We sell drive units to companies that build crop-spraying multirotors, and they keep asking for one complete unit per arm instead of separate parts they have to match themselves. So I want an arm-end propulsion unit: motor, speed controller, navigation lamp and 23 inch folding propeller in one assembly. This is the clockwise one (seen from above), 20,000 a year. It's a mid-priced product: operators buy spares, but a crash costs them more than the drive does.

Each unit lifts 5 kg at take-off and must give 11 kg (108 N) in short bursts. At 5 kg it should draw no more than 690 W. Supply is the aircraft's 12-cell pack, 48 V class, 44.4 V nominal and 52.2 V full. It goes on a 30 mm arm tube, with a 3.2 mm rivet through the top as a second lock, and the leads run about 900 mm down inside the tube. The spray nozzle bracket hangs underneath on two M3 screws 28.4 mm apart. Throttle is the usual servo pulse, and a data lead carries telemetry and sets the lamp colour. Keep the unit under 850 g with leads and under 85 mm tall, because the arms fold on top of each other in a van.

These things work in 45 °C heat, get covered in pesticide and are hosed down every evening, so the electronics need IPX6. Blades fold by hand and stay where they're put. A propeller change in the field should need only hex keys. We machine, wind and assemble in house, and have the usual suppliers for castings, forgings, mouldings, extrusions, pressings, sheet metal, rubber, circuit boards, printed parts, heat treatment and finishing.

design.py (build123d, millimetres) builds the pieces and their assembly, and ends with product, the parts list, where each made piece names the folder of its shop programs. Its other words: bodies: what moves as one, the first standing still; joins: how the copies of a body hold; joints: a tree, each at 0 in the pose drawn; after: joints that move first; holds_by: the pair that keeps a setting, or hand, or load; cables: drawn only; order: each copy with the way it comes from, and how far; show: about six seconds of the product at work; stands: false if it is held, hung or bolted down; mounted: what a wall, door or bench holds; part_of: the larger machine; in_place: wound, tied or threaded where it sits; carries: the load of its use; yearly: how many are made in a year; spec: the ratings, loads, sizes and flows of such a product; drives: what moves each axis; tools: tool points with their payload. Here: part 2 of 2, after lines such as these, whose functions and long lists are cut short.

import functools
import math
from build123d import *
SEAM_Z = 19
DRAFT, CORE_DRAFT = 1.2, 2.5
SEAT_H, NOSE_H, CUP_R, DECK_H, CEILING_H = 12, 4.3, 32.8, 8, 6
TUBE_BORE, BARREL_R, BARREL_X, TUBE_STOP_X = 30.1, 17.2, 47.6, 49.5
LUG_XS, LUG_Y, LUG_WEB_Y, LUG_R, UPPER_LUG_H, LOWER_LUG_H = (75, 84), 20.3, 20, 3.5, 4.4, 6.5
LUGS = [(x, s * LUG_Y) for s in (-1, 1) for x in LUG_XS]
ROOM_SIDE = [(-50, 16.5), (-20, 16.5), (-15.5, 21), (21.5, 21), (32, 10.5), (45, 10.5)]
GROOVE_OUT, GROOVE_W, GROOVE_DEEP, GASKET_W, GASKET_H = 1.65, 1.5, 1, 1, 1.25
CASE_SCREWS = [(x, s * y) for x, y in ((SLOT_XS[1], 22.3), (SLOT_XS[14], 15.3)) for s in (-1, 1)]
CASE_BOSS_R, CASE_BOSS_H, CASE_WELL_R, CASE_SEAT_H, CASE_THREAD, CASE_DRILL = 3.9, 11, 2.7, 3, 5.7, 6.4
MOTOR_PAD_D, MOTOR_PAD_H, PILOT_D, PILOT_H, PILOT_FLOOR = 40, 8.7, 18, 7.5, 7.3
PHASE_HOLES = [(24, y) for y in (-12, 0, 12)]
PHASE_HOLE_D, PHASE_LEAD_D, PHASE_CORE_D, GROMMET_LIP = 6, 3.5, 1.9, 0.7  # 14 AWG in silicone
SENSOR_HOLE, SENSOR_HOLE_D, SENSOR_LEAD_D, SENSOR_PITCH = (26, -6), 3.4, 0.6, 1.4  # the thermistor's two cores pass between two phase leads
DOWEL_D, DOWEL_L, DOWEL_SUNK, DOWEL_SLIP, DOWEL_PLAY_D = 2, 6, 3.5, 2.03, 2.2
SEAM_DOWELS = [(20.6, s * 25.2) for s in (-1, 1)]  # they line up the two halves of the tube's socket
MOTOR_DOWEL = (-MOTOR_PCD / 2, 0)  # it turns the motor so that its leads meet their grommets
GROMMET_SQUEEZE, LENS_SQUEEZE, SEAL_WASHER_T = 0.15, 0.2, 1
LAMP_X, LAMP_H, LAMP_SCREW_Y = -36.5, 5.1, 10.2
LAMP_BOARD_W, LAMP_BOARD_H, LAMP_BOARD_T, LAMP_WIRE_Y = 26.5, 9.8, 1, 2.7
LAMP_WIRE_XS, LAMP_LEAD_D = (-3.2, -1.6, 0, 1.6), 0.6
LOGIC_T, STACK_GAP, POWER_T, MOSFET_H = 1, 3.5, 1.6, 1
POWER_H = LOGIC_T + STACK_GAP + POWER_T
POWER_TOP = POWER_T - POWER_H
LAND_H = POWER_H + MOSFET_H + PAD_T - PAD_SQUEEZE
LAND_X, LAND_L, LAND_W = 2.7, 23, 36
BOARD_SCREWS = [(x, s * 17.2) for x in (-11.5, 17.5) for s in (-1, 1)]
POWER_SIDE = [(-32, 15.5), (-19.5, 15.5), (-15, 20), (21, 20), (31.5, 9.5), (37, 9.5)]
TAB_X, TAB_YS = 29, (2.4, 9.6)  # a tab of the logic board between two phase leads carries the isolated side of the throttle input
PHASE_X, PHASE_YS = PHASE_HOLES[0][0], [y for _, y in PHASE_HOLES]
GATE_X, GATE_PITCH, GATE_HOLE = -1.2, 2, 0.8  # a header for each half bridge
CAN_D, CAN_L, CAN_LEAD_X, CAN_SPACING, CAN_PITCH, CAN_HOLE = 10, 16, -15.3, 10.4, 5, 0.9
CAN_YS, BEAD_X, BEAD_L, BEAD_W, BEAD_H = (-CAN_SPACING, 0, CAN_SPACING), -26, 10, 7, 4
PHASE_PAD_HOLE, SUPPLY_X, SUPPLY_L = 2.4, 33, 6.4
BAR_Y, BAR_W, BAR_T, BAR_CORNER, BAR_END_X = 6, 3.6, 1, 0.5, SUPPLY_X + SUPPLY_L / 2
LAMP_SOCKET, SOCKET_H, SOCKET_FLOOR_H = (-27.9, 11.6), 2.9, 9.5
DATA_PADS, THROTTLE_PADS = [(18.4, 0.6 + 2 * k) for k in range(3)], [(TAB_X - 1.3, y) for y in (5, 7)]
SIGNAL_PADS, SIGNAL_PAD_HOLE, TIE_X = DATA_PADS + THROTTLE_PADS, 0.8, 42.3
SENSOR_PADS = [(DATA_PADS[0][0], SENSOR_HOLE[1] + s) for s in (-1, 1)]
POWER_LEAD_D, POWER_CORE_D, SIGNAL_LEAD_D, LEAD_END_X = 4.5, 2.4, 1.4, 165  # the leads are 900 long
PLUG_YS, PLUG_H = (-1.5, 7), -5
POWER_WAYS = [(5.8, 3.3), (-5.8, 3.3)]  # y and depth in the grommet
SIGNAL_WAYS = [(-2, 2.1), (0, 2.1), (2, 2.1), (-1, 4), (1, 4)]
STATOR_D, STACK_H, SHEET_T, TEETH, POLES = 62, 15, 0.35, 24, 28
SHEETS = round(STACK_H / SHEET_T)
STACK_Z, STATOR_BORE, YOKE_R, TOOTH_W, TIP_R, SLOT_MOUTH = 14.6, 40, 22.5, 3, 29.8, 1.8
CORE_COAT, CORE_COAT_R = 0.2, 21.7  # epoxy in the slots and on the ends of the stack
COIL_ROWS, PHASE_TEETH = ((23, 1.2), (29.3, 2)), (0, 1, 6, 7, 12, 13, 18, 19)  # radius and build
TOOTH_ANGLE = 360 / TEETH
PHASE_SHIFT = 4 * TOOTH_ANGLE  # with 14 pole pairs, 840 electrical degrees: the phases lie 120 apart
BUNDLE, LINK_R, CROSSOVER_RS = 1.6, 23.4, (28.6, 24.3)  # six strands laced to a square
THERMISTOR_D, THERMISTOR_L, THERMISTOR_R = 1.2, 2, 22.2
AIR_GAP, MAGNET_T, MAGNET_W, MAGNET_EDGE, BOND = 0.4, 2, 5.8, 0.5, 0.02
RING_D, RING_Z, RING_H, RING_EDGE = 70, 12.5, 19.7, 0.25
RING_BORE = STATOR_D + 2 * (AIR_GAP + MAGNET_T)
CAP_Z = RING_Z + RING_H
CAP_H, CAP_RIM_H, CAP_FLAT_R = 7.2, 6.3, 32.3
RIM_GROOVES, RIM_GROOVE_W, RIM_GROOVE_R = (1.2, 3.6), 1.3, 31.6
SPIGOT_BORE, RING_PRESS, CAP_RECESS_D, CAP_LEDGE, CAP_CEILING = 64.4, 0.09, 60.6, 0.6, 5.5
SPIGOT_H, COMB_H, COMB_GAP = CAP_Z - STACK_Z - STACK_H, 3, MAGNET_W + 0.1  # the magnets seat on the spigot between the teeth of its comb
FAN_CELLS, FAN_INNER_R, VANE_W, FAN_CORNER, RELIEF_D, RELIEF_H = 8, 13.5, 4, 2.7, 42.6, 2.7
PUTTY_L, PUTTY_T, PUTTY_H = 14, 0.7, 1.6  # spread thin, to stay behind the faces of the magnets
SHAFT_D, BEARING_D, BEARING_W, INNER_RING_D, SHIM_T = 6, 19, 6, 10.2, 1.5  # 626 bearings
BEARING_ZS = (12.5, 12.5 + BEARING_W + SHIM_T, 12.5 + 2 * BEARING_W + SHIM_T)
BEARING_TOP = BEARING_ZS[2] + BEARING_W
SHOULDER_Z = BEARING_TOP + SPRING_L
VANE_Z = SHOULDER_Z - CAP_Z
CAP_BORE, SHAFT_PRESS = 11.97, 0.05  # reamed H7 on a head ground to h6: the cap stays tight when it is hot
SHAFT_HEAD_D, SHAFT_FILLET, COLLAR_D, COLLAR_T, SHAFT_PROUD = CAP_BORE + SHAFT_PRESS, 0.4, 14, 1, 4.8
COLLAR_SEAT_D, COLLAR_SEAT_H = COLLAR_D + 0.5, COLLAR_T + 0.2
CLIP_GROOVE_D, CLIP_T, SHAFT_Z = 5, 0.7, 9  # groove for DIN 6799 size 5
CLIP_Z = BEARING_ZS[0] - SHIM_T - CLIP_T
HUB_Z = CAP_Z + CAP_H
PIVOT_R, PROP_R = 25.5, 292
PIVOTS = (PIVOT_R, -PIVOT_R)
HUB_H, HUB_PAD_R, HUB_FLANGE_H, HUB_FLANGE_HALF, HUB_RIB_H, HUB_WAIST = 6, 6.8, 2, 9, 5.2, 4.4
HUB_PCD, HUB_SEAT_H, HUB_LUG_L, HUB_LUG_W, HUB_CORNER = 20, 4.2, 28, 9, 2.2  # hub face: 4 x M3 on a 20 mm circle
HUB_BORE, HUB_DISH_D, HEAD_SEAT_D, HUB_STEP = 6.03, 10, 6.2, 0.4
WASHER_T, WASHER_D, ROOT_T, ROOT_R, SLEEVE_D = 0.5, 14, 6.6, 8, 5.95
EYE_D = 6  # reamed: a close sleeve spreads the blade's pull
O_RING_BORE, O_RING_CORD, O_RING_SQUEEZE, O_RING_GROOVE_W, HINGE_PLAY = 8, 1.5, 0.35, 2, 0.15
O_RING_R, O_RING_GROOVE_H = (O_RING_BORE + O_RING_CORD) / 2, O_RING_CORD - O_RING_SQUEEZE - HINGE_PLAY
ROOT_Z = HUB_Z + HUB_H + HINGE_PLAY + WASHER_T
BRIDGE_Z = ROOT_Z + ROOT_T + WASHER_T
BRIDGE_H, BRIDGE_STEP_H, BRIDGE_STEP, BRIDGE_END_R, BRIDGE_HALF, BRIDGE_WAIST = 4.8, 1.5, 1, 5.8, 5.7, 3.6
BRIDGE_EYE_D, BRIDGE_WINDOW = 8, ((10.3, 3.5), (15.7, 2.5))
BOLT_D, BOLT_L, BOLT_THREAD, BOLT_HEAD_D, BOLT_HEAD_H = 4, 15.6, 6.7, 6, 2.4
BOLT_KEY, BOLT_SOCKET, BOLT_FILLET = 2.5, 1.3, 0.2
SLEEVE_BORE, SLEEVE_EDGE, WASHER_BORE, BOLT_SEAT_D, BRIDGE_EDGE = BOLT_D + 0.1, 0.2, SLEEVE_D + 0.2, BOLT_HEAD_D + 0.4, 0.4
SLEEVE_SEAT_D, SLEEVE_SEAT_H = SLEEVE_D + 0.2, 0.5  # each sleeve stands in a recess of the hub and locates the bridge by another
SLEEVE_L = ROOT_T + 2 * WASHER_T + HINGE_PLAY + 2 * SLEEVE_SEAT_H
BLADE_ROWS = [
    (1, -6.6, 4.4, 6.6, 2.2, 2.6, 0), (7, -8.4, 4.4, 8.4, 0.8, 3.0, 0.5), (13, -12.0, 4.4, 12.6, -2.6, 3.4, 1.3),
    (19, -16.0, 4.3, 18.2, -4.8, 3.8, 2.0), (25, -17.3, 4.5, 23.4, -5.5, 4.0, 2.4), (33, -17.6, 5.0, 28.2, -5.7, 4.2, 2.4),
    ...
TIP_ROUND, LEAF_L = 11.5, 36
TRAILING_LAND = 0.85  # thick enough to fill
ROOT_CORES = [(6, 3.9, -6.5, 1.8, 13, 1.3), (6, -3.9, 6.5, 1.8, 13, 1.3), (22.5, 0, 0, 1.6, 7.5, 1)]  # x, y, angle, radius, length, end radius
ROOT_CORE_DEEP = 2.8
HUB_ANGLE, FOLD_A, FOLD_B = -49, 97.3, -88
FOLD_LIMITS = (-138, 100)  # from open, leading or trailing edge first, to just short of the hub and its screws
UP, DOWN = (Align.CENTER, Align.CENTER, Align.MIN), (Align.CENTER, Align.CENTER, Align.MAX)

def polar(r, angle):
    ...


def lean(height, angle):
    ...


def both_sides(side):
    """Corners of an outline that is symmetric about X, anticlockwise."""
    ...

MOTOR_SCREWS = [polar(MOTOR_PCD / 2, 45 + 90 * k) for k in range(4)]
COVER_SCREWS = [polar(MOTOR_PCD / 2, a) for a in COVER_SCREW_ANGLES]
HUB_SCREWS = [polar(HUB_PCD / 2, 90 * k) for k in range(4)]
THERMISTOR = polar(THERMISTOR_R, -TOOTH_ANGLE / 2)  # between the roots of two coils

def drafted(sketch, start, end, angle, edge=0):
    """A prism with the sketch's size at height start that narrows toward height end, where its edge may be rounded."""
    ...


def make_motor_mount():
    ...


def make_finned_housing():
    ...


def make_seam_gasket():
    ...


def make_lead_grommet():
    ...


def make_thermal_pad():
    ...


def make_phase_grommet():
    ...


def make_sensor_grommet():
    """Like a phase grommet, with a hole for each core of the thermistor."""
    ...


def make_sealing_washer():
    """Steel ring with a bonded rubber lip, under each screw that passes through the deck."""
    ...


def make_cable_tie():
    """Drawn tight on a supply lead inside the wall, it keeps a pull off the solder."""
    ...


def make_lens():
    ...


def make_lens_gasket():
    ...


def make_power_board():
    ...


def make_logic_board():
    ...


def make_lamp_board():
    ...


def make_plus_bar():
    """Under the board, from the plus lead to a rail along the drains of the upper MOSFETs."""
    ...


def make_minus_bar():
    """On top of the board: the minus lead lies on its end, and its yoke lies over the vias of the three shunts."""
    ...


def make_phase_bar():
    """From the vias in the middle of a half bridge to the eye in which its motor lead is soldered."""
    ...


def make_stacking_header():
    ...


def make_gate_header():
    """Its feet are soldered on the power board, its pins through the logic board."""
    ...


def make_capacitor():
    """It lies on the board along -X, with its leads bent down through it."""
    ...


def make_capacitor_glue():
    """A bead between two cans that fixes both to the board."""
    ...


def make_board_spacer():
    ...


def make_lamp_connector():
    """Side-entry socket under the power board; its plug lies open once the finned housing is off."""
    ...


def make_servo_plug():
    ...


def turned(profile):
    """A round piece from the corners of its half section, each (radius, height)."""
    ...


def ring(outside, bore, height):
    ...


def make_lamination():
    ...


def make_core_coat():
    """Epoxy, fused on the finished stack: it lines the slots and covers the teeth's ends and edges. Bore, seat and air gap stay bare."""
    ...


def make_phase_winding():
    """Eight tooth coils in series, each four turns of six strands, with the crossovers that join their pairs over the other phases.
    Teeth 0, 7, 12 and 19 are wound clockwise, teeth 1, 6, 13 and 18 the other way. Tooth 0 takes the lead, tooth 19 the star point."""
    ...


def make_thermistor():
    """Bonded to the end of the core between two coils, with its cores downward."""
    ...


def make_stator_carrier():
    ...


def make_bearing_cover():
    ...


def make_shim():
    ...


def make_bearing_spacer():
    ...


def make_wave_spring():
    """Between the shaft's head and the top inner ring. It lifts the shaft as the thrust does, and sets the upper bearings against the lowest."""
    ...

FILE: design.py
def make_shaft():
    """Journal, the head that is pressed into the cap, the collar that takes the thrust, and the hub's pilot."""
    r, top, groove, head = SHAFT_D / 2, HUB_Z + SHAFT_PROUD, CLIP_GROOVE_D / 2, SHAFT_HEAD_D / 2
    with BuildPart() as part:
        add(turned([(0, SHAFT_Z), (r - 0.3, SHAFT_Z), (r, SHAFT_Z + 0.3), (r, CLIP_Z - 0.05), (groove, CLIP_Z - 0.05), (groove, CLIP_Z + CLIP_T), (r, CLIP_Z + CLIP_T),
                    (r, SHOULDER_Z), (head - 0.2, SHOULDER_Z), (head, SHOULDER_Z + 0.3), (head, HUB_Z), (COLLAR_D / 2, HUB_Z), (COLLAR_D / 2, HUB_Z + COLLAR_T),
                    (r, HUB_Z + COLLAR_T), (r, top - 0.5), (r - 0.5, top), (0, top)]))
        for z in (SHOULDER_Z, HUB_Z + COLLAR_T):
            fillet(part.edges().filter_by(GeomType.CIRCLE).filter_by_position(Axis.Z, z - 0.1, z + 0.1).sort_by(SortBy.RADIUS)[0], SHAFT_FILLET)
    return part.part


def cap_spigot():
    """The comb is a slip fit that leads the ring onto the press fit behind it."""
    r, comb, tip = (RING_BORE + RING_PRESS) / 2, RING_BORE / 2 - 0.1, -SPIGOT_H - COMB_H
    return [(comb - 0.3, tip), (comb, tip + 0.3), (comb, -SPIGOT_H), (r, 0.4 - SPIGOT_H), (r, 0), (RING_D / 2, 0)]


def cap_recess():
    return [(SPIGOT_BORE / 2, -SPIGOT_H - COMB_H), (SPIGOT_BORE / 2, -CAP_LEDGE), (CAP_RECESS_D / 2, -CAP_LEDGE), (CAP_RECESS_D / 2, VANE_Z), (CAP_BORE / 2, VANE_Z)]


def fan_cell():
    """The room between two vanes under the cap; it opens into the rim's grooves."""
    with BuildSketch() as plan:
        Circle(SPIGOT_BORE / 2 - 0.1)
        apex = VANE_W / 2 / math.sin(math.pi / FAN_CELLS)
        Polygon(*both_sides([(x, lean(x - apex, 180 / FAN_CELLS)) for x in (FAN_INNER_R, RING_D)]), align=None, mode=Mode.INTERSECT)
        fillet([v for v in plan.vertices() if abs(v.Y) > 1], FAN_CORNER)
    return plan.sketch


def make_rotor_cap():
    bore = CAP_BORE / 2
    with BuildPart() as part:
        add(turned([*cap_spigot(), (RING_D / 2, CAP_RIM_H), (CAP_FLAT_R, CAP_H), (bore + 0.3, CAP_H), (bore, CAP_H - 0.3), *cap_recess()[::-1]]))
        with Locations(*[(0, 0, z) for z in RIM_GROOVES]):
            add(ring(RING_D + 2, 2 * RIM_GROOVE_R, RIM_GROOVE_W), mode=Mode.SUBTRACT)
        add(ring(CAP_RECESS_D, RELIEF_D, RELIEF_H), mode=Mode.SUBTRACT)  # room over the crossovers
        with BuildSketch(Plane.XY.offset(-SPIGOT_H)):
            with PolarLocations(0, FAN_CELLS):
                add(fan_cell())
        extrude(amount=SPIGOT_H + CAP_CEILING, mode=Mode.SUBTRACT)
        with BuildSketch(Plane.XY.offset(-SPIGOT_H)):
            with PolarLocations(RING_BORE / 2, POLES):
                Rectangle(2 * MAGNET_T, COMB_GAP)
        extrude(amount=-COMB_H, mode=Mode.SUBTRACT)
        with Locations(*HUB_SCREWS):
            Hole(1.5)
    return part.part


def make_rotor_ring():
    with BuildPart() as part:
        add(ring(RING_D, RING_BORE, RING_H))
        chamfer(part.edges().filter_by(GeomType.CIRCLE), RING_EDGE)
    return part.part


def make_magnet():
    with BuildPart() as part:
        with BuildSketch():
            Circle(RING_BORE / 2 - BOND)
            Circle(STATOR_D / 2 + AIR_GAP, mode=Mode.SUBTRACT)
            Rectangle(MAGNET_W, RING_D, align=(Align.CENTER, Align.MIN), mode=Mode.INTERSECT)
        extrude(amount=STACK_H)
        chamfer(part.faces().filter_by(Plane.XY).edges(), MAGNET_EDGE)
    return part.part


def make_balancing_putty():
    """One dab in each of two planes, under the magnets and in the cap's spigot. The balancing machine gives its length and angle."""
    with BuildPart() as part:
        with BuildSketch():
            Circle(RING_BORE / 2)
            Circle(RING_BORE / 2 - PUTTY_T, mode=Mode.SUBTRACT)
            Rectangle(RING_D, PUTTY_L, align=(Align.MIN, Align.CENTER), mode=Mode.INTERSECT)
        extrude(amount=PUTTY_H)
    return part.part


def make_bearing_inner():
    return ring(INNER_RING_D, SHAFT_D, BEARING_W)


def make_bearing_outer():
    """The outer ring with the balls and the two seals, which lie a little below its faces."""
    inner, race, outer = INNER_RING_D / 2 + 0.05, 7.7, BEARING_D / 2
    lower = [(inner, 0.3), (race, 0.3), (race, 0), (outer - 0.3, 0), (outer, 0.3)]
    return turned(lower + [(r, BEARING_W - z) for r, z in lower[::-1]])


# ================================================================ propeller
def tapered_slot(inner, outer):
    """Two circles on the X axis, each (x, radius), and what lies between their tangents."""
    (x0, r0), (x1, r1) = inner, outer
    angle = math.degrees(math.acos((r0 - r1) / (x1 - x0)))
    with BuildSketch() as plan:
        with BuildLine():
            near = CenterArc((x0, 0), r0, angle, 360 - 2 * angle)
            far = CenterArc((x1, 0), r1, -angle, 2 * angle)
            Line(near @ 1, far @ 0)
            Line(far @ 1, near @ 0)
        make_face()
    return plan.sketch


def hub_plan(half, end):
    """Outline of the hub: two pads, the arms between them, half wide at the middle, and the cross lug."""
    with BuildSketch() as plan:
        x, y = polar(end, 90 - math.degrees(math.asin((half - end) / PIVOT_R)))
        with BuildLine():
            for s in (-1, 1):
                Polyline((-PIVOT_R - x, s * y), (0, s * half), (PIVOT_R + x, s * y))
                ThreePointArc((s * (PIVOT_R + x), y), (s * (PIVOT_R + end), 0), (s * (PIVOT_R + x), -y))
        make_face()
        RectangleRounded(HUB_LUG_W, HUB_LUG_L, HUB_CORNER)
        fillet([v for v in plan.vertices() if abs(v.X) < HUB_LUG_W and abs(v.Y) < HUB_FLANGE_HALF], HUB_CORNER)
    return plan.sketch


def hub_pocket():
    return tapered_slot((HUB_PCD / 2, HEAD_SEAT_D / 2 + 0.2), (PIVOT_R - HUB_PAD_R - 4.5, 4))


def make_hub():
    with BuildPart() as part:
        extrude(hub_plan(HUB_FLANGE_HALF, HUB_PAD_R + 2 * HUB_STEP), amount=HUB_FLANGE_H)
        extrude(hub_plan(HUB_WAIST, HUB_PAD_R + HUB_STEP), amount=HUB_RIB_H)
        with PolarLocations(PIVOT_R, 2):
            Cylinder(HUB_PAD_R, HUB_H, align=UP)
            Cylinder(BOLT_D / 2, HUB_H, align=UP, mode=Mode.SUBTRACT)
        with Locations(*[(x, 0, HUB_H) for x in PIVOTS]):
            Cylinder(SLEEVE_SEAT_D / 2, SLEEVE_SEAT_H, align=DOWN, mode=Mode.SUBTRACT)
        with Locations(*[(x, 0, HUB_H - O_RING_GROOVE_H) for x in PIVOTS]):
            add(ring(2 * O_RING_R + O_RING_GROOVE_W, 2 * O_RING_R - O_RING_GROOVE_W, O_RING_GROOVE_H), mode=Mode.SUBTRACT)
        with BuildSketch(Plane.XY.offset(HUB_SEAT_H)):
            with PolarLocations(0, 2):
                add(hub_pocket())
            with Locations(*HUB_SCREWS[1::2]):
                Circle(HEAD_SEAT_D / 2)
            Circle(HUB_DISH_D / 2)
        extrude(amount=HUB_H, mode=Mode.SUBTRACT)
        with Locations(*HUB_SCREWS):
            Hole(3.4 / 2)
        Hole(HUB_BORE / 2)
        Cylinder(COLLAR_SEAT_D / 2, COLLAR_SEAT_H, align=UP, mode=Mode.SUBTRACT)
        chamfer(part.edges().filter_by(GeomType.CIRCLE).filter_by(lambda e: abs(e.radius - HUB_BORE / 2) < 0.001).sort_by(Axis.Z)[0], 0.3)
    return part.part


def bridge_plan(out=0):
    with BuildSketch() as plan:
        with BuildLine():
            near = ThreePointArc((-PIVOT_R, -BRIDGE_WAIST), (0, -BRIDGE_HALF), (PIVOT_R, -BRIDGE_WAIST))
            far = ThreePointArc((PIVOT_R, BRIDGE_WAIST), (0, BRIDGE_HALF), (-PIVOT_R, BRIDGE_WAIST))
            Line(near @ 1, far @ 0)
            Line(far @ 1, near @ 0)
        make_face()
        with PolarLocations(PIVOT_R, 2):
            Circle(BRIDGE_END_R)
        fillet([v for v in plan.vertices() if abs(v.X) < PIVOT_R], HUB_CORNER + BRIDGE_STEP)
        if out:
            offset(amount=out)
    return plan.sketch


def make_bridge():
    with BuildPart() as part:
        extrude(bridge_plan(BRIDGE_STEP), amount=BRIDGE_STEP_H)
        extrude(bridge_plan(), amount=BRIDGE_H)
        chamfer(part.edges().group_by(Axis.Z)[-1], BRIDGE_EDGE)
        with BuildSketch():
            Circle(BRIDGE_EYE_D / 2)
            with PolarLocations(0, 2):
                add(tapered_slot(*BRIDGE_WINDOW))
        extrude(amount=BRIDGE_H, mode=Mode.SUBTRACT)
        with Locations((PIVOT_R, 0, BRIDGE_H), (-PIVOT_R, 0, BRIDGE_H)):
            CounterBoreHole(SLEEVE_BORE / 2, BOLT_SEAT_D / 2, BOLT_HEAD_H)
        with PolarLocations(PIVOT_R, 2):
            Cylinder(SLEEVE_SEAT_D / 2, SLEEVE_SEAT_H, align=UP, mode=Mode.SUBTRACT)
        chamfer(part.edges().filter_by(GeomType.CIRCLE).filter_by(lambda e: abs(e.radius - SLEEVE_BORE / 2) < 0.001).group_by(Axis.Z)[-1], BOLT_FILLET)
    return part.part


def aerofoil(x, lead_y, lead_z, trail_y, trail_z, thick, camber):
    """A four-digit aerofoil across X, with a land on its trailing edge."""
    def point(u):
        t = (1 - math.cos(math.pi * u)) / 2
        half = 5 * thick * (0.2969 * math.sqrt(t) - 0.126 * t - 0.3516 * t**2 + 0.2843 * t**3 - 0.1036 * t**4) + t * TRAILING_LAND / 2
        return Vector(x, lead_y + t * (trail_y - lead_y), lead_z + t * (trail_z - lead_z) + 4 * camber * t * (1 - t) + math.copysign(half, u))
    points = [point(k / 10) for k in range(-10, 11) if abs(k) != 9]
    run = [math.sin(math.pi * k / 20) for k in range(-10, 11) if abs(k) != 9]
    return Face(Wire([Edge.make_spline(points, parameters=run), Edge.make_line(points[-1], points[0])]))


@functools.cache
def wing():
    with BuildPart() as part:
        loft([aerofoil(*row) for row in BLADE_ROWS])
    return part.part


def leaf(radius, length, plane):
    """Outline of the root: round at the hinge, pointed where it runs out in the wing."""
    with BuildSketch(plane) as plan:
        with BuildLine():
            heel = CenterArc((0, 0), radius, 90, 180)
            TangentArc(heel @ 1, (length, 0), tangent=(1, 0))
            TangentArc(heel @ 0, (length, 0), tangent=(1, 0))
        make_face()
    return plan.sketch


def root_cores():
    """Pockets under the root that keep its wall even."""
    return [Location((x, y, 0), (0, 0, angle)) * drafted(tapered_slot((0, radius), (length, end)), -2, ROOT_CORE_DEEP, DRAFT)
            for x, y, angle, radius, length, end in ROOT_CORES]


def solid_blade(eye=EYE_D):
    with BuildPart() as part:
        middle = leaf(ROOT_R, LEAF_L, Plane.XY)
        add(drafted(middle, ROOT_T / 2, ROOT_T, DRAFT))
        add(drafted(middle, ROOT_T / 2, 0, DRAFT))
        with BuildSketch(Plane.XZ):
            Polygon((ROOT_R + 2, ROOT_T), (LEAF_L + 1, ROOT_T - 1.6), (LEAF_L + 1, ROOT_T + 1), (ROOT_R + 2, ROOT_T + 1), align=None)
            Polygon((ROOT_R + 2, 0), (ROOT_R + 2, -1), (LEAF_L + 1, -1), (LEAF_L + 1, 1), align=None)
        extrude(amount=ROOT_R + 1, both=True, mode=Mode.SUBTRACT)
        add(wing())
        with BuildSketch():
            with Locations((PROP_R - PIVOT_R - TIP_ROUND, -0.5)):
                Rectangle(2 * TIP_ROUND, 4 * TIP_ROUND, align=(Align.MIN, Align.CENTER))
                Circle(TIP_ROUND, mode=Mode.SUBTRACT)
        extrude(amount=2 * ROOT_T, mode=Mode.SUBTRACT)
        Hole(eye / 2)
    return part.part


def make_blade():
    with BuildPart() as part:
        add(solid_blade())
        add(root_cores(), mode=Mode.SUBTRACT)
    return part.part


def make_hinge_sleeve():
    with BuildPart() as part:
        add(ring(SLEEVE_D, SLEEVE_BORE, SLEEVE_L))
        chamfer(part.edges().filter_by(GeomType.CIRCLE).group_by(SortBy.RADIUS)[-1], SLEEVE_EDGE)
    return part.part


def make_hinge_o_ring():
    with BuildPart() as part:
        Torus(O_RING_R, O_RING_CORD / 2)
    return part.part


def make_friction_washer():
    return ring(WASHER_D, WASHER_BORE, WASHER_T)


# ================================================================ fasteners
def screw(d, length, head, key, socket):
    """A screw with its bearing face at the origin; head gives the corners of the head's half section."""
    with BuildPart() as part:
        add(turned([(0, -length), (0.38 * d, -length), (d / 2, 0.12 * d - length), *head, (0, head[-1][1])]))
        with BuildSketch(Plane.XY.offset(head[-1][1])):
            RegularPolygon(key / 2, 6, major_radius=False)
        extrude(amount=-socket, mode=Mode.SUBTRACT)
    return part.part


def cap_head(d, across, height):
    return [(d / 2, 0), (across / 2, 0), (across / 2, height - 0.3), (across / 2 - 0.3, height)]


def button_head(d, across, height):
    return [(d / 2, 0), (across / 2, 0), (across / 2, 0.15 * height), (0.45 * across, 0.45 * height), (0.36 * across, 0.78 * height), (0.24 * across, height)]


def make_pivot_bolt():
    with BuildPart() as part:
        add(screw(BOLT_D, BOLT_L, cap_head(BOLT_D, BOLT_HEAD_D, BOLT_HEAD_H), BOLT_KEY, BOLT_SOCKET))
        fillet(part.edges().filter_by(GeomType.CIRCLE).filter_by_position(Axis.Z, -0.1, 0.1).sort_by(SortBy.RADIUS)[0], BOLT_FILLET)
    return part.part


def make_dowel_pin():
    r = DOWEL_D / 2
    return turned([(0, 0), (r - 0.2, 0), (r, 0.2), (r, DOWEL_L - 0.2), (r - 0.2, DOWEL_L), (0, DOWEL_L)])


def make_m3_screw():
    return screw(3, 10, cap_head(3, 5.5, 3), 2.5, 1.65)


def make_case_screw():
    return screw(2.5, 8, cap_head(2.5, 4.5, 2.5), 2, 1.4)


def make_board_screw():
    return screw(2, 10, cap_head(2, 3.8, 2), 1.5, 1.1)


def make_motor_screw():
    return screw(4, 12, button_head(4, 7.6, 2.2), 2.5, 1.3)


def make_cover_screw():
    return screw(3, 8, [(1.5, -1.86), (3.36, 0)], 2, 1.3)


def make_lamp_screw():
    return screw(2.2, 6.5, button_head(2.2, 4.2, 1.8), 1.5, 1)


def make_retaining_clip():
    with BuildPart() as part:
        with BuildSketch():
            Circle(5.5)
            Circle(CLIP_GROOVE_D / 2, mode=Mode.SUBTRACT)
            Polygon(*both_sides([(0, 2.05), (2, 2.05), (6, 3.4)]), align=None, mode=Mode.SUBTRACT)
        extrude(amount=CLIP_T)
    return part.part


# ================================================================ places
def above(height, x=0, y=0, turn=0):
    return Location((x, y, SEAM_Z + height), (0, 0, turn))


def hanging(height, x=0, y=0):
    return Location((x, y, SEAM_Z + height), (180, 0, 0))


def on_rotor(height, x=0, y=0, turn=0):
    return above(height, turn=HUB_ANGLE) * Location((x, y, 0), (0, 0, turn))


if __name__ == "__main__":
    lamination, winding, magnet, blade = make_lamination(), make_phase_winding(), make_magnet(), make_blade()
    inner, outer, washer, sleeve = make_bearing_inner(), make_bearing_outer(), make_friction_washer(), make_hinge_sleeve()
    bolt, m3_screw, case_screw, board_screw = make_pivot_bolt(), make_m3_screw(), make_case_screw(), make_board_screw()
    motor_screw, cover_screw, lamp_screw = make_motor_screw(), make_cover_screw(), make_lamp_screw()
    grommet, capacitor, spacer, plug = make_phase_grommet(), make_capacitor(), make_board_spacer(), make_servo_plug()
    o_ring, seal, tie = make_hinge_o_ring(), make_sealing_washer(), make_cable_tie()
    dowel, phase_bar, gate_header, bead, putty = make_dowel_pin(), make_phase_bar(), make_gate_header(), make_capacitor_glue(), make_balancing_putty()
    lamp = Plane((LAMP_X + LAMP_BOARD_T, 0, SEAM_Z - LAMP_H), x_dir=(0, -1, 0), z_dir=(-1, 0, 0)).location
    assembly = Compound(children=[
        above(0) * make_motor_mount(),  # Motor mount-1
        hanging(0) * make_finned_housing(),  # Finned housing-1

        above(GROOVE_DEEP - GASKET_H) * make_seam_gasket(),  # Seam gasket-1
        *[above(DOWEL_SUNK - DOWEL_L, x, y) * dowel for x, y in SEAM_DOWELS],  # Dowel pin
        above(PILOT_FLOOR + 0.1, *MOTOR_DOWEL) * dowel,  # Dowel pin-3
        hanging(0) * make_lead_grommet(),  # Lead grommet-1
        *[above(CEILING_H, x, y) * grommet for x, y in PHASE_HOLES],  # Phase grommet
        above(CEILING_H, *SENSOR_HOLE) * make_sensor_grommet(),  # Sensor grommet-1
        *[hanging(-CASE_SEAT_H, x, y) * case_screw for x, y in CASE_SCREWS],  # Case screw
        *[above(UPPER_LUG_H, x, y) * m3_screw for x, y in LUGS],  # Clamp screw
        hanging(0) * make_lens(),  # Lens-1
        hanging(0) * make_lens_gasket(),  # Lens gasket-1
        lamp * make_lamp_board(),  # Lamp board-1
        *[lamp * Location((s * LAMP_SCREW_Y, 0, 0), (180, 0, 0)) * lamp_screw for s in (-1, 1)],  # Lamp screw
        above(-POWER_H) * make_power_board(),  # Power board-1
        above(-LOGIC_T) * make_logic_board(),  # Logic board-1
        above(-POWER_H - BAR_T) * make_plus_bar(),  # Plus bus bar-1
        above(POWER_TOP) * make_minus_bar(),  # Minus bus bar-1
        *[above(POWER_TOP, 0, y) * phase_bar for y in PHASE_YS],  # Phase bus bar
        above(POWER_TOP) * make_stacking_header(),  # Stacking header-1
        *[above(POWER_TOP, GATE_X, y) * gate_header for y in PHASE_YS],  # Gate header
        *[above(POWER_TOP, CAN_LEAD_X, y) * capacitor for y in CAN_YS],  # Capacitor
        *[above(POWER_TOP, BEAD_X, s * CAN_SPACING / 2) * bead for s in (-1, 1)],  # Capacitor glue
        hanging(-POWER_H, *LAMP_SOCKET) * make_lamp_connector(),  # Lamp connector-1
        *[above(-depth, TIE_X, y) * tie for y, depth in POWER_WAYS],  # Cable tie
        *[above(PLUG_H - 1.35, LEAD_END_X, y) * plug for y in PLUG_YS],  # Servo plug
        *[above(POWER_TOP, x, y) * spacer for x, y in BOARD_SCREWS],  # Board spacer
        *[hanging(-POWER_H, x, y) * board_screw for x, y in BOARD_SCREWS],  # Board screw
        above(-LAND_H, LAND_X) * make_thermal_pad(),  # Thermal pad-1
        above(0) * make_stator_carrier(),  # Stator carrier-1
        above(0) * make_bearing_cover(),  # Bearing cover-1
        *[hanging(MOTOR_PAD_H + 0.09, x, y) * cover_screw for x, y in COVER_SCREWS],  # Cover screw
        *[hanging(CEILING_H, x, y) * seal for x, y in MOTOR_SCREWS],  # Sealing washer
        *[hanging(CEILING_H - SEAL_WASHER_T, x, y) * motor_screw for x, y in MOTOR_SCREWS],  # Motor screw
        *[above(STACK_Z + SHEET_T * k) * lamination for k in range(SHEETS)],  # Stator lamination
        above(STACK_Z) * make_core_coat(),  # Core insulation-1
        *[above(STACK_Z, turn=k * PHASE_SHIFT) * winding for k in (-1, 0, 1)],  # Stator winding
        above(STACK_Z - CORE_COAT - THERMISTOR_L, *THERMISTOR) * make_thermistor(),  # Thermistor-1
        *[above(z) * outer for z in BEARING_ZS],  # Bearing outer ring
        *[above(z) * inner for z in BEARING_ZS],  # Bearing inner ring
        above(BEARING_ZS[1] - SHIM_T) * make_bearing_spacer(),  # Bearing spacer-1
        above(BEARING_ZS[0] - SHIM_T) * make_shim(),  # Shim-1
        above(BEARING_TOP) * make_wave_spring(),  # Wave spring-1
        above(CLIP_Z) * make_retaining_clip(),  # Retaining clip-1
        on_rotor(0) * make_shaft(),  # Shaft-1
        on_rotor(CAP_Z) * make_rotor_cap(),  # Rotor cap-1
        on_rotor(RING_Z) * make_rotor_ring(),  # Rotor ring-1
        *[on_rotor(STACK_Z, turn=k * 360 / POLES) * magnet for k in range(POLES)],  # Rotor magnet
        on_rotor(STACK_Z - PUTTY_H - 0.1) * putty,  # Balancing putty-1
        on_rotor(CAP_Z - SPIGOT_H + 0.2, (RING_BORE - SPIGOT_BORE) / 2, turn=180) * putty,  # Balancing putty-2
        on_rotor(HUB_Z) * make_hub(),  # Hub-1
        *[on_rotor(HUB_Z + HUB_SEAT_H, x, y) * m3_screw for x, y in HUB_SCREWS],  # Hub screw
        *[on_rotor(HUB_Z + HUB_H - SLEEVE_SEAT_H, x) * sleeve for x in PIVOTS],  # Hinge sleeve
        *[on_rotor(HUB_Z + HUB_H - O_RING_GROOVE_H + O_RING_CORD / 2, x) * o_ring for x in PIVOTS],  # Hinge O-ring
        *[on_rotor(z, x) * washer for z in (ROOT_Z - WASHER_T, ROOT_Z + ROOT_T) for x in PIVOTS],  # Friction washer
        on_rotor(ROOT_Z, PIVOT_R, turn=FOLD_A) * blade,  # Blade-1
        on_rotor(ROOT_Z, -PIVOT_R, turn=180 + FOLD_B) * blade,  # Blade-2
        on_rotor(BRIDGE_Z) * make_bridge(),  # Bridge-1
        *[on_rotor(BRIDGE_Z + BRIDGE_H - BOLT_HEAD_H, x) * bolt for x in PIVOTS],  # Pivot bolt
    ])


def copies(name, count):
    return [f"{name}-{k + 1}" for k in range(count)]


def put(names, way, travel):
    return {"put": [names] if isinstance(names, str) else names, "from": way, "travel": travel}


def lead(d, finish, *points):
    """A cable on the mount through points (x, y, height above the seam), each with its direction if that is not +X."""
    return {"d": d, "finish": finish, "through": [["mount", [p[0], p[1], SEAM_Z + p[2]], list(p[3]) if len(p) > 3 else [1, 0, 0]] for p in points]}


def made(folder, material, finish, **more):
    return {"folder": folder, "material": material, "finish": finish, **more}


TOP, BELOW, AFT = [0, 0, 1], [0, 0, -1], [1, 0, 0]
WALL_IN, WALL_OUT = ROOM_SIDE[-1][0] - 0.5, TUBE_STOP_X + 1
TAIL_H, (TAIL_R, TAIL_END) = STACK_Z - CORE_COAT - COIL_ROWS[1][1] - BUNDLE / 2, (math.hypot(*PHASE_HOLES[2]), math.degrees(math.atan2(PHASE_YS[2], PHASE_X)))
PAINT, ANODISED = "#1c1c1e paint", "#1c1c1e anodised"


def power_lead(way, seat, finish, sleeve_end, end):
    """A supply lead: its stripped end on the pad or bar, the lead through the grommet, and a shrink sleeve over its first stretch outside."""
    y, depth = way
    height, out = seat + POWER_CORE_D / 2, (WALL_OUT, y, -depth)
    pad, edge, tied = (SUPPLY_X - SUPPLY_L / 2, y, height), (POWER_SIDE[-1][0] + 0.2, y, height), (TIE_X - 1.3, y, -depth)
    return [lead(POWER_CORE_D, "tinned copper", pad, edge), lead(POWER_LEAD_D, finish, edge, tied, out, sleeve_end, end),
            lead(POWER_LEAD_D + 0.8, "#2a2a2c rubber", out, sleeve_end)]


def under_coils(radius, *angles):
    """A tail of the winding, laced round under the coils."""
    ahead = math.copysign(90, angles[-1] - angles[0])
    return lead(BUNDLE, "copper", *[(*polar(radius, a), TAIL_H, (*polar(1, a + ahead), 0)) for a in angles])


def phase_lead(x, y):
    """From the splice under the coils through the grommet; its tinned end goes through bar and board."""
    top, stripped = (x, y, TAIL_H + BUNDLE / 2, BELOW), (x, y, POWER_TOP + BAR_T + 1, BELOW)
    return [lead(PHASE_LEAD_D, "black rubber", top, stripped), lead(PHASE_CORE_D, "tinned copper", stripped, (x, y, -POWER_H - 0.8, BELOW))]


def sensor_lead(side):
    """One core of the thermistor, through its grommet to its hole in the logic board."""
    (x, y), (hole_x, hole_y), (pad_x, pad_y) = THERMISTOR, SENSOR_HOLE, SENSOR_PADS[(side + 1) // 2]
    way = hole_y + side * SENSOR_PITCH / 2
    return lead(SENSOR_LEAD_D, "white plastic", (x, y + side * SENSOR_LEAD_D / 2, STACK_Z - CORE_COAT - THERMISTOR_L, BELOW),
                (hole_x, way, DECK_H + 1.5, BELOW), (hole_x, way, CEILING_H - 1.5, BELOW), (pad_x + 3.6, pad_y, 2.6, (-1, 0, 0)), (pad_x, pad_y, 0, BELOW))


def signal_lead(k, colour, plug_y):
    """From its hole in the logic board, between the supply leads. The data cores pass between two phase leads; the throttle pair starts behind these."""
    pad, (y, depth) = SIGNAL_PADS[k], SIGNAL_WAYS[k]
    way = [(PHASE_X, 3 + 1.5 * k, 4), (35, y, 5 - depth)] if pad in DATA_PADS else [(TAB_X + 3, pad[1] - 0.5, 4), (38, y + 3, -0.5, (0.5, -0.3, -0.8))]
    return lead(SIGNAL_LEAD_D, colour + " plastic", (*pad, 0, TOP), *way,
                (WALL_IN, y, -depth), (WALL_OUT, y, -depth), (120, y + 2.5, -depth - 1.8), (LEAD_END_X, plug_y, PLUG_H))


def lamp_lead(k, colour):
    """One core from the lamp board to its plug, with a loop of slack behind the board."""
    (socket_x, socket_y), step = LAMP_SOCKET, 0.65 * k
    return lead(LAMP_LEAD_D, colour + " plastic", (LAMP_X + LAMP_BOARD_T, -LAMP_WIRE_XS[k], LAMP_WIRE_Y - LAMP_H), (-33.2, -5, -0.5 - step, (0, -1, 0)),
                (-33, step - 12, -LAMP_H, BELOW), (-33.2, -3, step - 9.6, (0, 1, 0)), (socket_x + k - 1.5, socket_y - 4.5, -POWER_H - SOCKET_H / 2, (0, 1, 0)))


product = {
    "name": "Drone propulsion unit with folding propeller",
    "yearly": 20000,
    "part_of": "crop-spraying multirotor",
    "stands": False,
    "mounted": ["Motor mount-1", "Finned housing-1"],
    "pieces": {
        "Motor mount": made("motor_mount", "aluminium A380", PAINT),
        "Finned housing": made("finned_housing", "aluminium A380", PAINT),
        "Seam gasket": made("seam_gasket", "silicone", "black rubber"),
        "Lead grommet": made("lead_grommet", "silicone", "black rubber"),
        "Lens": made("lens", "PC", "clear"),
        "Lens gasket": made("lens_gasket", "silicone", "black rubber"),
        "Lamp board": made("lamp_board", "FR4", "white"),
        "Power board": made("power_board", "FR4", "green"),
        "Logic board": made("logic_board", "FR4", "green"),
        "Plus bus bar": made("plus_bar", "copper", "tinned copper"),
        "Minus bus bar": made("minus_bar", "copper", "tinned copper"),
        "Phase bus bar": made("phase_bar", "copper", "tinned copper"),
        "Thermal pad": made("thermal_pad", "silicone", "#8fa3b8 rubber"),  # soft filled gap pad, 6 W/m K
        "Stator carrier": made("stator_carrier", "aluminium 6061-T6", ANODISED),
        "Bearing cover": made("bearing_cover", "aluminium 6061-T6", ANODISED),
        "Stator lamination": made("lamination", "electrical steel M270-35A", "steel"),
        "Bearing spacer": made("bearing_spacer", "brass C260", "brass"),
        "Shim": made("shim", "brass C260", "brass"),
        "Shaft": made("shaft", "stainless steel 420", "stainless steel"),
        "Rotor cap": made("rotor_cap", "aluminium 6061-T6", ANODISED),
        "Rotor ring": made("rotor_ring", "mild steel S235", PAINT),
        "Hub": made("hub", "aluminium 6061-T6", ANODISED,
                    threads=[{"male": False, "d": BOLT_D, "pitch": 0.7, "from": [x, 0, HUB_H - SLEEVE_SEAT_H], "to": [x, 0, 0]} for x in PIVOTS]),
        "Bridge": made("bridge", "aluminium 6061-T6", ANODISED),
        "Pivot bolt": made("pivot_bolt", "stainless steel 304", "stainless steel",
                           threads=[{"male": True, "d": BOLT_D, "pitch": 0.7, "from": [0, 0, BOLT_THREAD - BOLT_L], "to": [0, 0, -BOLT_L]}]),
        "Hinge sleeve": made("hinge_sleeve", "brass C360", "brass"),
        "Friction washer": made("friction_washer", "PET", "black plastic"),
        "Blade": made("blade", "PA66-CF30", "#38393c plastic"),
        "Stator winding": {"bought": "enamelled copper wire 6 x 0.6 class 200, one motor phase 48 V", "material": "copper", "finish": "copper", "grams": 25},
        "Core insulation": {"bought": "epoxy resin coating powder for stator cores, class H", "material": "epoxy resin", "finish": "#2f7d4f plastic", "grams": 3},
        "Balancing putty": {"bought": "epoxy resin balancing compound", "material": "epoxy resin", "finish": "#2b6fd0 plastic", "grams": 0.03},
        "Wave spring": {"bought": "crest-to-crest wave spring 9.8 x 6.8, free length 3.5, 30 N at 1.5", "material": "stainless spring steel 301", "finish": "stainless steel", "grams": 0.2},
        "Dowel pin": {"bought": "ISO2338 2x6", "finish": "stainless steel"},
        "Rotor magnet": {"bought": "arc magnet N42SH 15 x 5.8 x 2", "material": "neodymium", "finish": "nickel", "grams": 1.3},
        "Bearing outer ring": {"bought": "BEARING 626"},  # stainless, sealed on both sides, C3
        "Bearing inner ring": {"bought": "BEARING 626"},
        "Retaining clip": {"bought": "DIN6799 5"},
        "Phase grommet": {"bought": "rubber grommet 3.5 x 6 x 2", "material": "silicone", "finish": "black rubber", "grams": 0.1},
        "Sensor grommet": {"bought": "rubber grommet 3.4 x 2 with two holes for 0.6 cores", "material": "silicone", "finish": "black rubber", "grams": 0.05},
        "Thermistor": {"bought": "NTC thermistor 10 kOhm, bead 1.2 x 2 for 200 C, with two insulated cores", "material": "epoxy resin", "finish": "black plastic", "grams": 0.003},
        "Capacitor": {"bought": "polymer hybrid capacitor 180uF 63V 10 x 16, 10 mOhm, 5 A ripple at 125 C", "material": "aluminium", "finish": "#20304f plastic", "grams": 2},
        "Capacitor glue": {"bought": "epoxy resin staking compound for components", "material": "epoxy resin", "finish": "white plastic", "grams": 0.1},
        "Stacking header": {"bought": "board stacking pin header 1 x 8, 1.27 pitch", "material": "PBT-GF30", "finish": "black plastic", "grams": 0.2},
        "Gate header": {"bought": "surface-mount board stacking pin header 2 x 3, 2.0 pitch", "material": "PBT-GF30", "finish": "black plastic", "grams": 0.2},
        "Lamp connector": {"bought": "JST SH 4-way side-entry socket with plug", "material": "PA6", "finish": "white plastic", "grams": 0.2},
        "Cable tie": {"bought": "cable tie 2.5 x 100", "material": "PA6", "finish": "black plastic", "grams": 0.1},
        "Sealing washer": {"bought": "bonded seal M4, 4.1 x 7.2 x 1", "material": "stainless steel 304", "finish": "stainless steel", "grams": 0.2},
        "Hinge O-ring": {"bought": "ORING 8x1.5 NBR 90 Shore A", "material": "rubber NBR", "finish": "black rubber", "grams": 0.07},  # about 110 N, or 0.2 N m against the blade's weight of 0.035
        "Servo plug": {"bought": "JR 3-way keyed plug, 2.54 pitch", "material": "PA6", "finish": "black plastic", "grams": 0.5},
        "Board spacer": {"bought": "round spacer 4 x 2.2 x 3.5", "material": "brass", "finish": "nickel", "grams": 0.3},
        # Hub screws and pivot bolts carry a nylon locking patch; every other machine screw goes in with thread locker.
        "Clamp screw": {"bought": "ISO4762 M3x10", "finish": "stainless steel"},  # tightened to 0.4 N m, which is printed on the nose of the motor mount
        "Hub screw": {"bought": "ISO4762 M3x10", "finish": "stainless steel"},
        "Case screw": {"bought": "ISO4762 M2.5x8", "finish": "stainless steel"},
        "Board screw": {"bought": "ISO4762 M2x10", "finish": "stainless steel"},
        "Motor screw": {"bought": "ISO7380 M4x12", "finish": "stainless steel"},
        "Cover screw": {"bought": "ISO10642 M3x8", "finish": "stainless steel"},
        "Lamp screw": {"bought": "TAPPING 2.2x6.5", "finish": "stainless steel"},
    },
    "bodies": {
        "mount": ["Motor mount-1"],
        "rotor": ["Shaft-1", "Rotor cap-1", "Rotor ring-1", "Retaining clip-1", "Hub-1", "Bridge-1", *copies("Rotor magnet", POLES), *copies("Bearing inner ring", 3),
                  "Shim-1", "Wave spring-1", *copies("Balancing putty", 2),
                  *copies("Hub screw", 4), *copies("Hinge sleeve", 2), *copies("Hinge O-ring", 2), *copies("Friction washer", 4), *copies("Pivot bolt", 2)],
        "blade A": ["Blade-1"],
        "blade B": ["Blade-2"],
    },
    "joins": [
        *[[name, "Stator carrier-1", "glue"] for name in copies("Stator lamination", SHEETS)],
        *[[*pair, "glue"] for pair in zip(copies("Stator lamination", SHEETS), copies("Stator lamination", SHEETS)[1:])],
        ["Core insulation-1", f"Stator lamination-{SHEETS}", "glue"],  # fused to all sheets
        *[[name, "Core insulation-1", "glue"] for name in copies("Stator winding", 3)],  # varnished and baked
        ["Thermistor-1", "Core insulation-1", "glue"],
        *[[name, "Rotor ring-1", "glue"] for name in (*copies("Rotor magnet", POLES), "Balancing putty-1")],
        ["Balancing putty-2", "Rotor cap-1", "glue"],
        *[[name, "Stator carrier-1", how] for name in copies("Bearing outer ring", 3) for how in ("press", "glue")],
        *[[name, "Shaft-1", "press"] for name in copies("Bearing inner ring", 3)],  # a push fit on the ground journal, g5, which the wave spring can shift
        *[[name, "Motor mount-1", "press"] for name in copies("Dowel pin", 2)],
        ["Dowel pin-3", "Bearing cover-1", "press"],
        ["Shaft-1", "Rotor cap-1", "press"],
        ["Rotor ring-1", "Rotor cap-1", "press"],
        ["Rotor ring-1", "Rotor cap-1", "glue"],
        *[[name, "Power board-1", "solder"] for name in ("Plus bus bar-1", "Minus bus bar-1", "Stacking header-1", "Lamp connector-1",
                                                         *copies("Phase bus bar", 3), *copies("Gate header", 3), *copies("Capacitor", 3))],
        *[[name, "Logic board-1", "solder"] for name in ("Stacking header-1", *copies("Gate header", 3))],
        *[[f"Capacitor glue-{k}", name, "glue"] for k in (1, 2) for name in ("Power board-1", f"Capacitor-{k}", f"Capacitor-{k + 1}")],
        ["Thermal pad-1", "Finned housing-1", "glue"],  # its own tack holds it until it is squeezed
    ],
    "joints": [
        {"name": "rotor", "type": "hinge", "on": "mount", "moves": "rotor", "at": [0, 0, SEAM_Z + BEARING_ZS[1]], "axis": BELOW},
        {"name": "fold A", "type": "hinge", "on": "rotor", "moves": "blade A", "at": list(on_rotor(ROOT_Z + ROOT_T / 2, PIVOT_R).position), "axis": TOP,
         "range": [end - FOLD_A for end in FOLD_LIMITS], "holds_by": ["Friction washer-3", "Blade-1"]},
        {"name": "fold B", "type": "hinge", "on": "rotor", "moves": "blade B", "at": list(on_rotor(ROOT_Z + ROOT_T / 2, -PIVOT_R).position), "axis": TOP,
         "range": [end - FOLD_B for end in FOLD_LIMITS], "holds_by": ["Friction washer-4", "Blade-2"],
         "after": {"fold A": -FOLD_A}},
    ],
    # 180 rpm/V gives 0.053 N m/A: 26 A in the phases at 5 kg of thrust and 4,100 rpm, 59 A at 11 kg and nearly 6,000 rpm.
    "drives": [{"joint": "rotor", "by": ["Stator winding-2", "Rotor magnet-1"], "rated": 1.4, "peak": 3.1, "speed": 36000, "brake": False}],
    "tools": [{"on": "Hub-1", "at": [0, 0, SEAM_Z + ROOT_Z], "payload_kg": 5}],  # the take-off load of one unit, which the hub lifts as thrust
    "carries": [{"on": ["Hub-1"], "newtons": 108, "way": TOP}],
    # Rails: battery 44.4 V (52.2 V at most), 15 A rated, 50 A at full throttle, 80 A peak, on two 12 AWG leads to the power board and its bus bars;
    # 12 V 0.3 A and 3.3 V 0.1 A from two step-down converters, for gate drivers and lamp and for controller and sensors.
    # The link's ripple, 13 A in hover, goes into three hybrid capacitors of 5 A each; eight ceramics at the bridges take the edges.
    # Motor: three half bridges of 80 V MOSFETs, a bar of 3.6 mm2 from each to its 14 AWG lead, star point on the stator.
    # A thermistor between two coils is read by the logic board and reported over the data lead.
    # No brake and no encoder: the currents give the angle, each read across its shunt by a pair of sense tracks and a difference amplifier.
    # Lamp: three transistors, four cores. Throttle: black and white pair, to an optocoupler. Data: yellow, red and green, each through a resistor.
    # There is no stop button and no fuse: the drive stops on low throttle, loss of signal, overcurrent or stall. The battery is the aircraft's.
    "cables": [
        *power_lead(POWER_WAYS[0], POWER_TOP, "#f04a1e rubber", (126, 5.8, -0.5), (LEAD_END_X + 12, 6, 0)),
        *power_lead(POWER_WAYS[1], POWER_TOP + BAR_T, "black rubber", (120, -3.5, -2.2), (LEAD_END_X + 12, 1, -0.8)),
        *[signal_lead(k, colour, PLUG_YS[0] + 2.54 * (k - 1)) for k, colour in enumerate(("yellow", "red", "green"))],
        *[signal_lead(k + 3, colour, PLUG_YS[1] + 2.54 * (2 * k - 1)) for k, colour in enumerate(("black", "white"))],
        *[part for x, y in PHASE_HOLES for part in phase_lead(x, y)],
        *[sensor_lead(s) for s in (-1, 1)],
        *[under_coils(TAIL_R, s * PHASE_SHIFT, s * TAIL_END) for s in (-1, 1)],
        under_coils(LINK_R, *[PHASE_TEETH[-1] * TOOTH_ANGLE + k * PHASE_SHIFT / 2 for k in range(-2, 3)]),  # star point
        *[lamp_lead(k, colour) for k, colour in enumerate(("black", "blue", "green", "red"))],
    ],
    "order": [
        # The bell is balanced in two planes to G6.3 once its magnets have set.
        {"group": "bell", "steps": [
            {"put": ["Rotor cap-1"]}, put("Shaft-1", TOP, 40), put("Rotor ring-1", BELOW, 30), put(copies("Rotor magnet", POLES), BELOW, 25),
            {"put": copies("Balancing putty", 2), "in_place": "poured"}]},
        # A keyed mandrel takes the sheets from a magazine as one pack; resin bonds them to one core.
        {"group": "core", "steps": [
            {"put": ["Stator lamination-1"]}, *[put(name, TOP, 5) for name in copies("Stator lamination", SHEETS)[1:]], {"put": ["Core insulation-1"], "in_place": "poured"}]},
        {"group": "stator", "steps": [
            {"put": ["Stator carrier-1"]}, put("@core", TOP, 25),
            *[{"put": [name], "in_place": "wound"} for name in copies("Stator winding", 3)],
            put("Thermistor-1", BELOW, 10),
            put(["Bearing outer ring-3", "Bearing inner ring-3"], BELOW, 25), put(["Bearing outer ring-2", "Bearing inner ring-2"], BELOW, 20),
            put("Bearing spacer-1", BELOW, 15), put(["Bearing outer ring-1", "Bearing inner ring-1"], BELOW, 15)]},
        # The bell lies on its cap, so that spring and shim rest on the upright shaft.
        {"group": "motor", "steps": [
            {"put": ["@bell"]}, put("Wave spring-1", BELOW, 30), put("@stator", BELOW, 35), put("Shim-1", BELOW, 10), put("Retaining clip-1", [-1, 0, 0], 45),
            put("Bearing cover-1", BELOW, 10), put(copies("Cover screw", 3), BELOW, 15), put("Dowel pin-3", BELOW, 10)]},
        # The soldered stack is dipped in conformal varnish, with the lands of the leads and the lamp's socket masked; these are brushed after soldering.
        {"group": "controller", "steps": [
            {"put": ["Power board-1"]}, put(["Plus bus bar-1", "Lamp connector-1"], BELOW, 10),
            put(["Minus bus bar-1", "Stacking header-1", *copies("Phase bus bar", 3), *copies("Gate header", 3), *copies("Board spacer", 4)], TOP, 15),
            put(copies("Capacitor", 3), TOP, 15), {"put": copies("Capacitor glue", 2), "in_place": "poured"}, put("Logic board-1", TOP, 15)]},
        {"group": "lamp", "steps": [{"put": ["Lens-1"]}, put("Lamp board-1", AFT, 10), put(copies("Lamp screw", 2), AFT, 10)]},
        {"group": "lower half", "steps": [
            {"put": ["Finned housing-1"]}, put(["Thermal pad-1", "Lens gasket-1"], TOP, 15), put("@lamp", TOP, 15)]},
        {"put": ["Motor mount-1"]}, put(copies("Dowel pin", 2), BELOW, 10), put(copies("Phase grommet", 3), TOP, 15), put("Sensor grommet-1", TOP, 15), put("@motor", TOP, 20),
        put(copies("Sealing washer", 4), BELOW, 15), put(copies("Motor screw", 4), BELOW, 25),
        put("@controller", BELOW, 15), put(copies("Board screw", 4), BELOW, 15),  # the thermistor's cores are soldered first, with 30 of slack, and the motor's leads then from below
        put("Seam gasket-1", BELOW, 15),
        put("Lead grommet-1", BELOW, 15), {"put": copies("Cable tie", 2), "in_place": "tied"},  # the grommet is threaded on the leads before their plugs
        put("@lower half", BELOW, 20), put(copies("Case screw", 4), BELOW, 30), put(copies("Clamp screw", 4), TOP, 25),
        put("Hub-1", TOP, 10), put(copies("Hub screw", 4), TOP, 15), put(copies("Hinge O-ring", 2), TOP, 10),
        put(copies("Hinge sleeve", 2), TOP, 10), put(["Friction washer-1", "Friction washer-2"], TOP, 10),
        put("Blade-1", TOP, 20), put("Blade-2", TOP, 20), put(["Friction washer-3", "Friction washer-4"], TOP, 10),  # the blades are a pair, matched to 2 g mm
        put("Bridge-1", TOP, 10), put(copies("Pivot bolt", 2), TOP, 20), put(copies("Servo plug", 2), AFT, 20),
    ],
    "show": [
        {"move": {"fold A": -FOLD_A, "fold B": -FOLD_B}, "seconds": 1.8},
        {"light": True, "seconds": 0.5},
        {"move": {"rotor": 1800}, "seconds": 3.7, "steady": True},
    ],
    "spec": {
        "grams": 763, "volts": 48, "watts": 690, "ip": 6,  # mass with the full leads; input at 5 kg of thrust; IPX6
        "mates": [["Finned housing-1", "M3"]],
        "loads": [{"joint": "rotor", "newton_metres": 3.1}],
    },
}
